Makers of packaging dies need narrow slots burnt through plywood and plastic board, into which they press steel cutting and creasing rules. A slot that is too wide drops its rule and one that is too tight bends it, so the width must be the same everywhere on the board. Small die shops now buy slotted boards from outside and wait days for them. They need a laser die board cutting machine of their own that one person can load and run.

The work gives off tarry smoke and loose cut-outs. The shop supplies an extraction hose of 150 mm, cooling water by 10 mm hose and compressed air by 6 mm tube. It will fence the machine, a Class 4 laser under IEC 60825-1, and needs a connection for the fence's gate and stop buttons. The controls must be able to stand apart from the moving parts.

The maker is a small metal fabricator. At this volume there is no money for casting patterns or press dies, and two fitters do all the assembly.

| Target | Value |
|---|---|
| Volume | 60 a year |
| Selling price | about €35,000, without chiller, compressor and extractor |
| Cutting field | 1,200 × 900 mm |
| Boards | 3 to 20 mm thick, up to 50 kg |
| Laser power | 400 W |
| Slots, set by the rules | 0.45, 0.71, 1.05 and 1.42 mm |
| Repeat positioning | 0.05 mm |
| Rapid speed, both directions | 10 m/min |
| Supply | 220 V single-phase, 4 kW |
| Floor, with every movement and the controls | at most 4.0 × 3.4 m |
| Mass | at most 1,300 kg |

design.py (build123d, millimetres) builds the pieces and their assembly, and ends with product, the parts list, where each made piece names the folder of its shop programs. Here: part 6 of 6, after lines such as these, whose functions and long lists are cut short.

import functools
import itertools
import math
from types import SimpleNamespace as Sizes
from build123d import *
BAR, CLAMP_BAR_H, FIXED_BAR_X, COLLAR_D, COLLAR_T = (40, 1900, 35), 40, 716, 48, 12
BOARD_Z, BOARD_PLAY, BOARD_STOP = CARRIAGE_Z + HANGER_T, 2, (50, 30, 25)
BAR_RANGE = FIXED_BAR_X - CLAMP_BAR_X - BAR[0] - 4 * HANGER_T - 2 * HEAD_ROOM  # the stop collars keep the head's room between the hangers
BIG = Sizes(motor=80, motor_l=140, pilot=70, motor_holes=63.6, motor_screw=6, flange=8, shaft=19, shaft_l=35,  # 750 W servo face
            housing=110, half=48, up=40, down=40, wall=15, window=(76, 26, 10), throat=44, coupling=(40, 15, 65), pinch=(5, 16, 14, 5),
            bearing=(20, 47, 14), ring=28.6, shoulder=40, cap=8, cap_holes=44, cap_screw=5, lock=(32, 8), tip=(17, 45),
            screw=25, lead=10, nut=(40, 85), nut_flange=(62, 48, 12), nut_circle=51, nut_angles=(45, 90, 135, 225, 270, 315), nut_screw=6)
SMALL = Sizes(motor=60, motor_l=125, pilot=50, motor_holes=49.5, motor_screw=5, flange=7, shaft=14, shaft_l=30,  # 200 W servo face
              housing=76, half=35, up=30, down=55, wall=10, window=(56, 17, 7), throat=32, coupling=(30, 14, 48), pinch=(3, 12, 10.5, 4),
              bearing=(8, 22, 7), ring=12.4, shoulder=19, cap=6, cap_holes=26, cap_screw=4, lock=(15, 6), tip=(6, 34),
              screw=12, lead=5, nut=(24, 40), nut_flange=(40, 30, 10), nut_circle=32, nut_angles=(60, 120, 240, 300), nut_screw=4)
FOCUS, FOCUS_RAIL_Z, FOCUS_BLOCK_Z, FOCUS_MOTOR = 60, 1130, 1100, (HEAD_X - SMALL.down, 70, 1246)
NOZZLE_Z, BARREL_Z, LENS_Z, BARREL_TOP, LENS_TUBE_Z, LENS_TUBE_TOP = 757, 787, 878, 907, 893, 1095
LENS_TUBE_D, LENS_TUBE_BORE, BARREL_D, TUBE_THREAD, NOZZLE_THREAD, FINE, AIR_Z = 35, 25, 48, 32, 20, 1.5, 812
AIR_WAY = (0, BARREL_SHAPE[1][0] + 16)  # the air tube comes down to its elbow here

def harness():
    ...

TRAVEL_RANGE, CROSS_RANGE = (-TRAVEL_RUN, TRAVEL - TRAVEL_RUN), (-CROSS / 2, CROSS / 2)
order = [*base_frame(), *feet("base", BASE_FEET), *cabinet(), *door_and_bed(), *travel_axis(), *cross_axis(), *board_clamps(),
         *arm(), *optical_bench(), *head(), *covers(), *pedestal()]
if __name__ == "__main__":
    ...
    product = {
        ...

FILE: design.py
        "stops": [
            {"joint": "travel", "at": TRAVEL_RANGE[0], "between": ["Nut bracket-1", "Buffer-1"]},
            {"joint": "travel", "at": TRAVEL_RANGE[1], "between": ["Nut bracket-1", "Buffer-2"]},
            {"joint": "cross", "at": CROSS_RANGE[1], "between": ["Nut bracket-3", "Buffer-5"]},
            {"joint": "cross", "at": CROSS_RANGE[0], "between": ["Nut bracket-3", "Buffer-6"]},
            {"joint": "focus", "at": 0, "between": ["Focus dog-2", "Focus stop-1"]},
            {"joint": "focus", "at": FOCUS, "between": ["Focus dog-2", "Focus stop-2"]},
            {"joint": "board length", "at": 0, "between": ["Clamp bar-1", "Rod block-1"]},
            {"joint": "board length", "at": BAR_RANGE, "between": ["Lock collar-1", "Stop collar-1"]},
            {"joint": "drawer", "at": 0, "between": ["Scrap drawer-1", "Smoke box back-1"]}],
        "couples": [
            {"follows": "near travel screw", "drive": "travel", "ratio": -360 / BIG.lead, "between": ["Travel ball screw-1", "Travel ball nut-1"], "unit": True},
            {"follows": "far travel screw", "drive": "travel", "ratio": -360 / BIG.lead, "between": ["Travel ball screw-2", "Travel ball nut-2"], "unit": True},
            {"follows": "cross screw", "drive": "cross", "ratio": -360 / BIG.lead, "between": ["Cross ball screw-1", "Cross ball nut-1"], "unit": True},
            {"follows": "focus screw", "drive": "focus", "ratio": -360 / SMALL.lead, "between": ["Focus ball screw-1", "Focus ball nut-1"], "unit": True}],
        # Thrust is torque x 2 pi x 0.9 / lead. The two travel servos take the same step pulses, and an alarm of either stops both.
        "drives": [
            {"joint": "travel", "by": ["Table motor-1", "Table rotor-1"], "rated": 1350, "peak": 4050, "speed": 167},
            {"joint": "travel", "by": ["Table motor-2", "Table rotor-2"], "rated": 1350, "peak": 4050, "speed": 167},
            {"joint": "cross", "by": ["Table motor-3", "Table rotor-3"], "rated": 1350, "peak": 4050, "speed": 167},
            {"joint": "focus", "by": ["Focus motor-1", "Focus rotor-1"], "rated": 720, "peak": 2150, "speed": 50, "brake": True}],
        "tools": [{"on": "Fixed hanger-1", "at": [FIXED_BAR_X - BAR[0], 0, BOARD_Z], "payload_kg": 50},
                  {"on": "Nozzle-1", "at": [0, 0, NOZZLE_Z], "payload_kg": 0}],
        # 220 V, 18 A: mains inlet, isolator, C25 breaker with 30 mA residual current trip, filter, then contactors 1 and 2 in series.
        #   From there a 10 A fuse and 1.5 mm2 to each of the four servo drives, and through contactor 3 to each laser supply (8 A).
        #   Earth: inlet to the strip's earth blocks, and from there to studs on plate, service panel, base, cabinet, column and carriage.
        # 24 V, 6 A: control supply, fed through a C6 breaker ahead of the contactors; to controller, keypad, safety relay
        #   and the fan, which blows filtered air in, so that it leaves by the louvres and along the beam path.
        # 26 kV, 58 mA (40 kV to strike): each laser supply to its tube's booted anode; the cathode returns through that tube's meter.
        # Travel motors and cross motor (4.7 A, 14 A peak): servo drives 1, 2 and 3, each with a power and an encoder cable;
        #   those of the cross motor roll in the energy chain at about eight diameters' radius.
        # Focus motor (1.7 A, 5 A peak) and encoder: focus drive, up the column and along the arm.
        # Focus brake (0.3 A) and air valve (0.2 A): the interface board's two outputs.
        # Limit and home switches and the clamp bar sensor: controller inputs. Flow switches, air pressure and the safety relay's status (high while it is set): the board's four inputs.
        # Safety relay, two channels: stop button, remote interlock socket and the four guard switches in series; the first green button resets it.
        #   The guard switches' four-core lead takes 24 V and 0 V from the control supply at the socket's poles 5 and 6, and returns the two channels
        #   to poles 1 and 3. The site's gate and stop buttons close 1 to 2 and 3 to 4, and poles 2 and 4 go to the relay.
        #   The relay drops contactors 1 and 2 and the board's 24 V, so drives and lasers go dead, the focus brake closes and the air stops.
        # Contactor 3 closes only through the safety relay and the key switch, and lights the emission lamp: the table jogs with the lasers dead.
        # The cutting zone is open, a Class 4 beam with shear points at the table: the site must fence it and wire its gate and stop buttons to the interlock socket.
        "cables": harness(),
        "order": order,
        "show": [
            {"move": {"focus": FOCUS}, "seconds": 0.6},
            {"move": {"travel": -450, "cross": -330}, "seconds": 1.1},
            {"move": {"focus": 18}, "seconds": 0.4},
            {"move": {"travel": 350}, "seconds": 1.2, "steady": True},
            {"move": {"cross": 330}, "seconds": 1, "steady": True},
            {"move": {"travel": -450}, "seconds": 1.2, "steady": True},
            {"move": {"travel": 0, "cross": 0, "focus": 0}, "seconds": 1}],
        "carries": [{"on": ["Fixed hanger-1", "Sliding hanger-1"], "newtons": 500}],
        "beside": ["Pedestal base-1"],  # it stands on its own casters, tied to the machine only by the hose
        "spec": {"grams": 1000000,  # an estimate, without chiller
                 "volts": 220, "watts": 4000,
                 "flows": [{"of": "air", "bar": 2, "in": [*AIR_WAY, AIR_Z + 12], "out": [0, 0, NOZZLE_Z + 2], "bore": 2}]}}
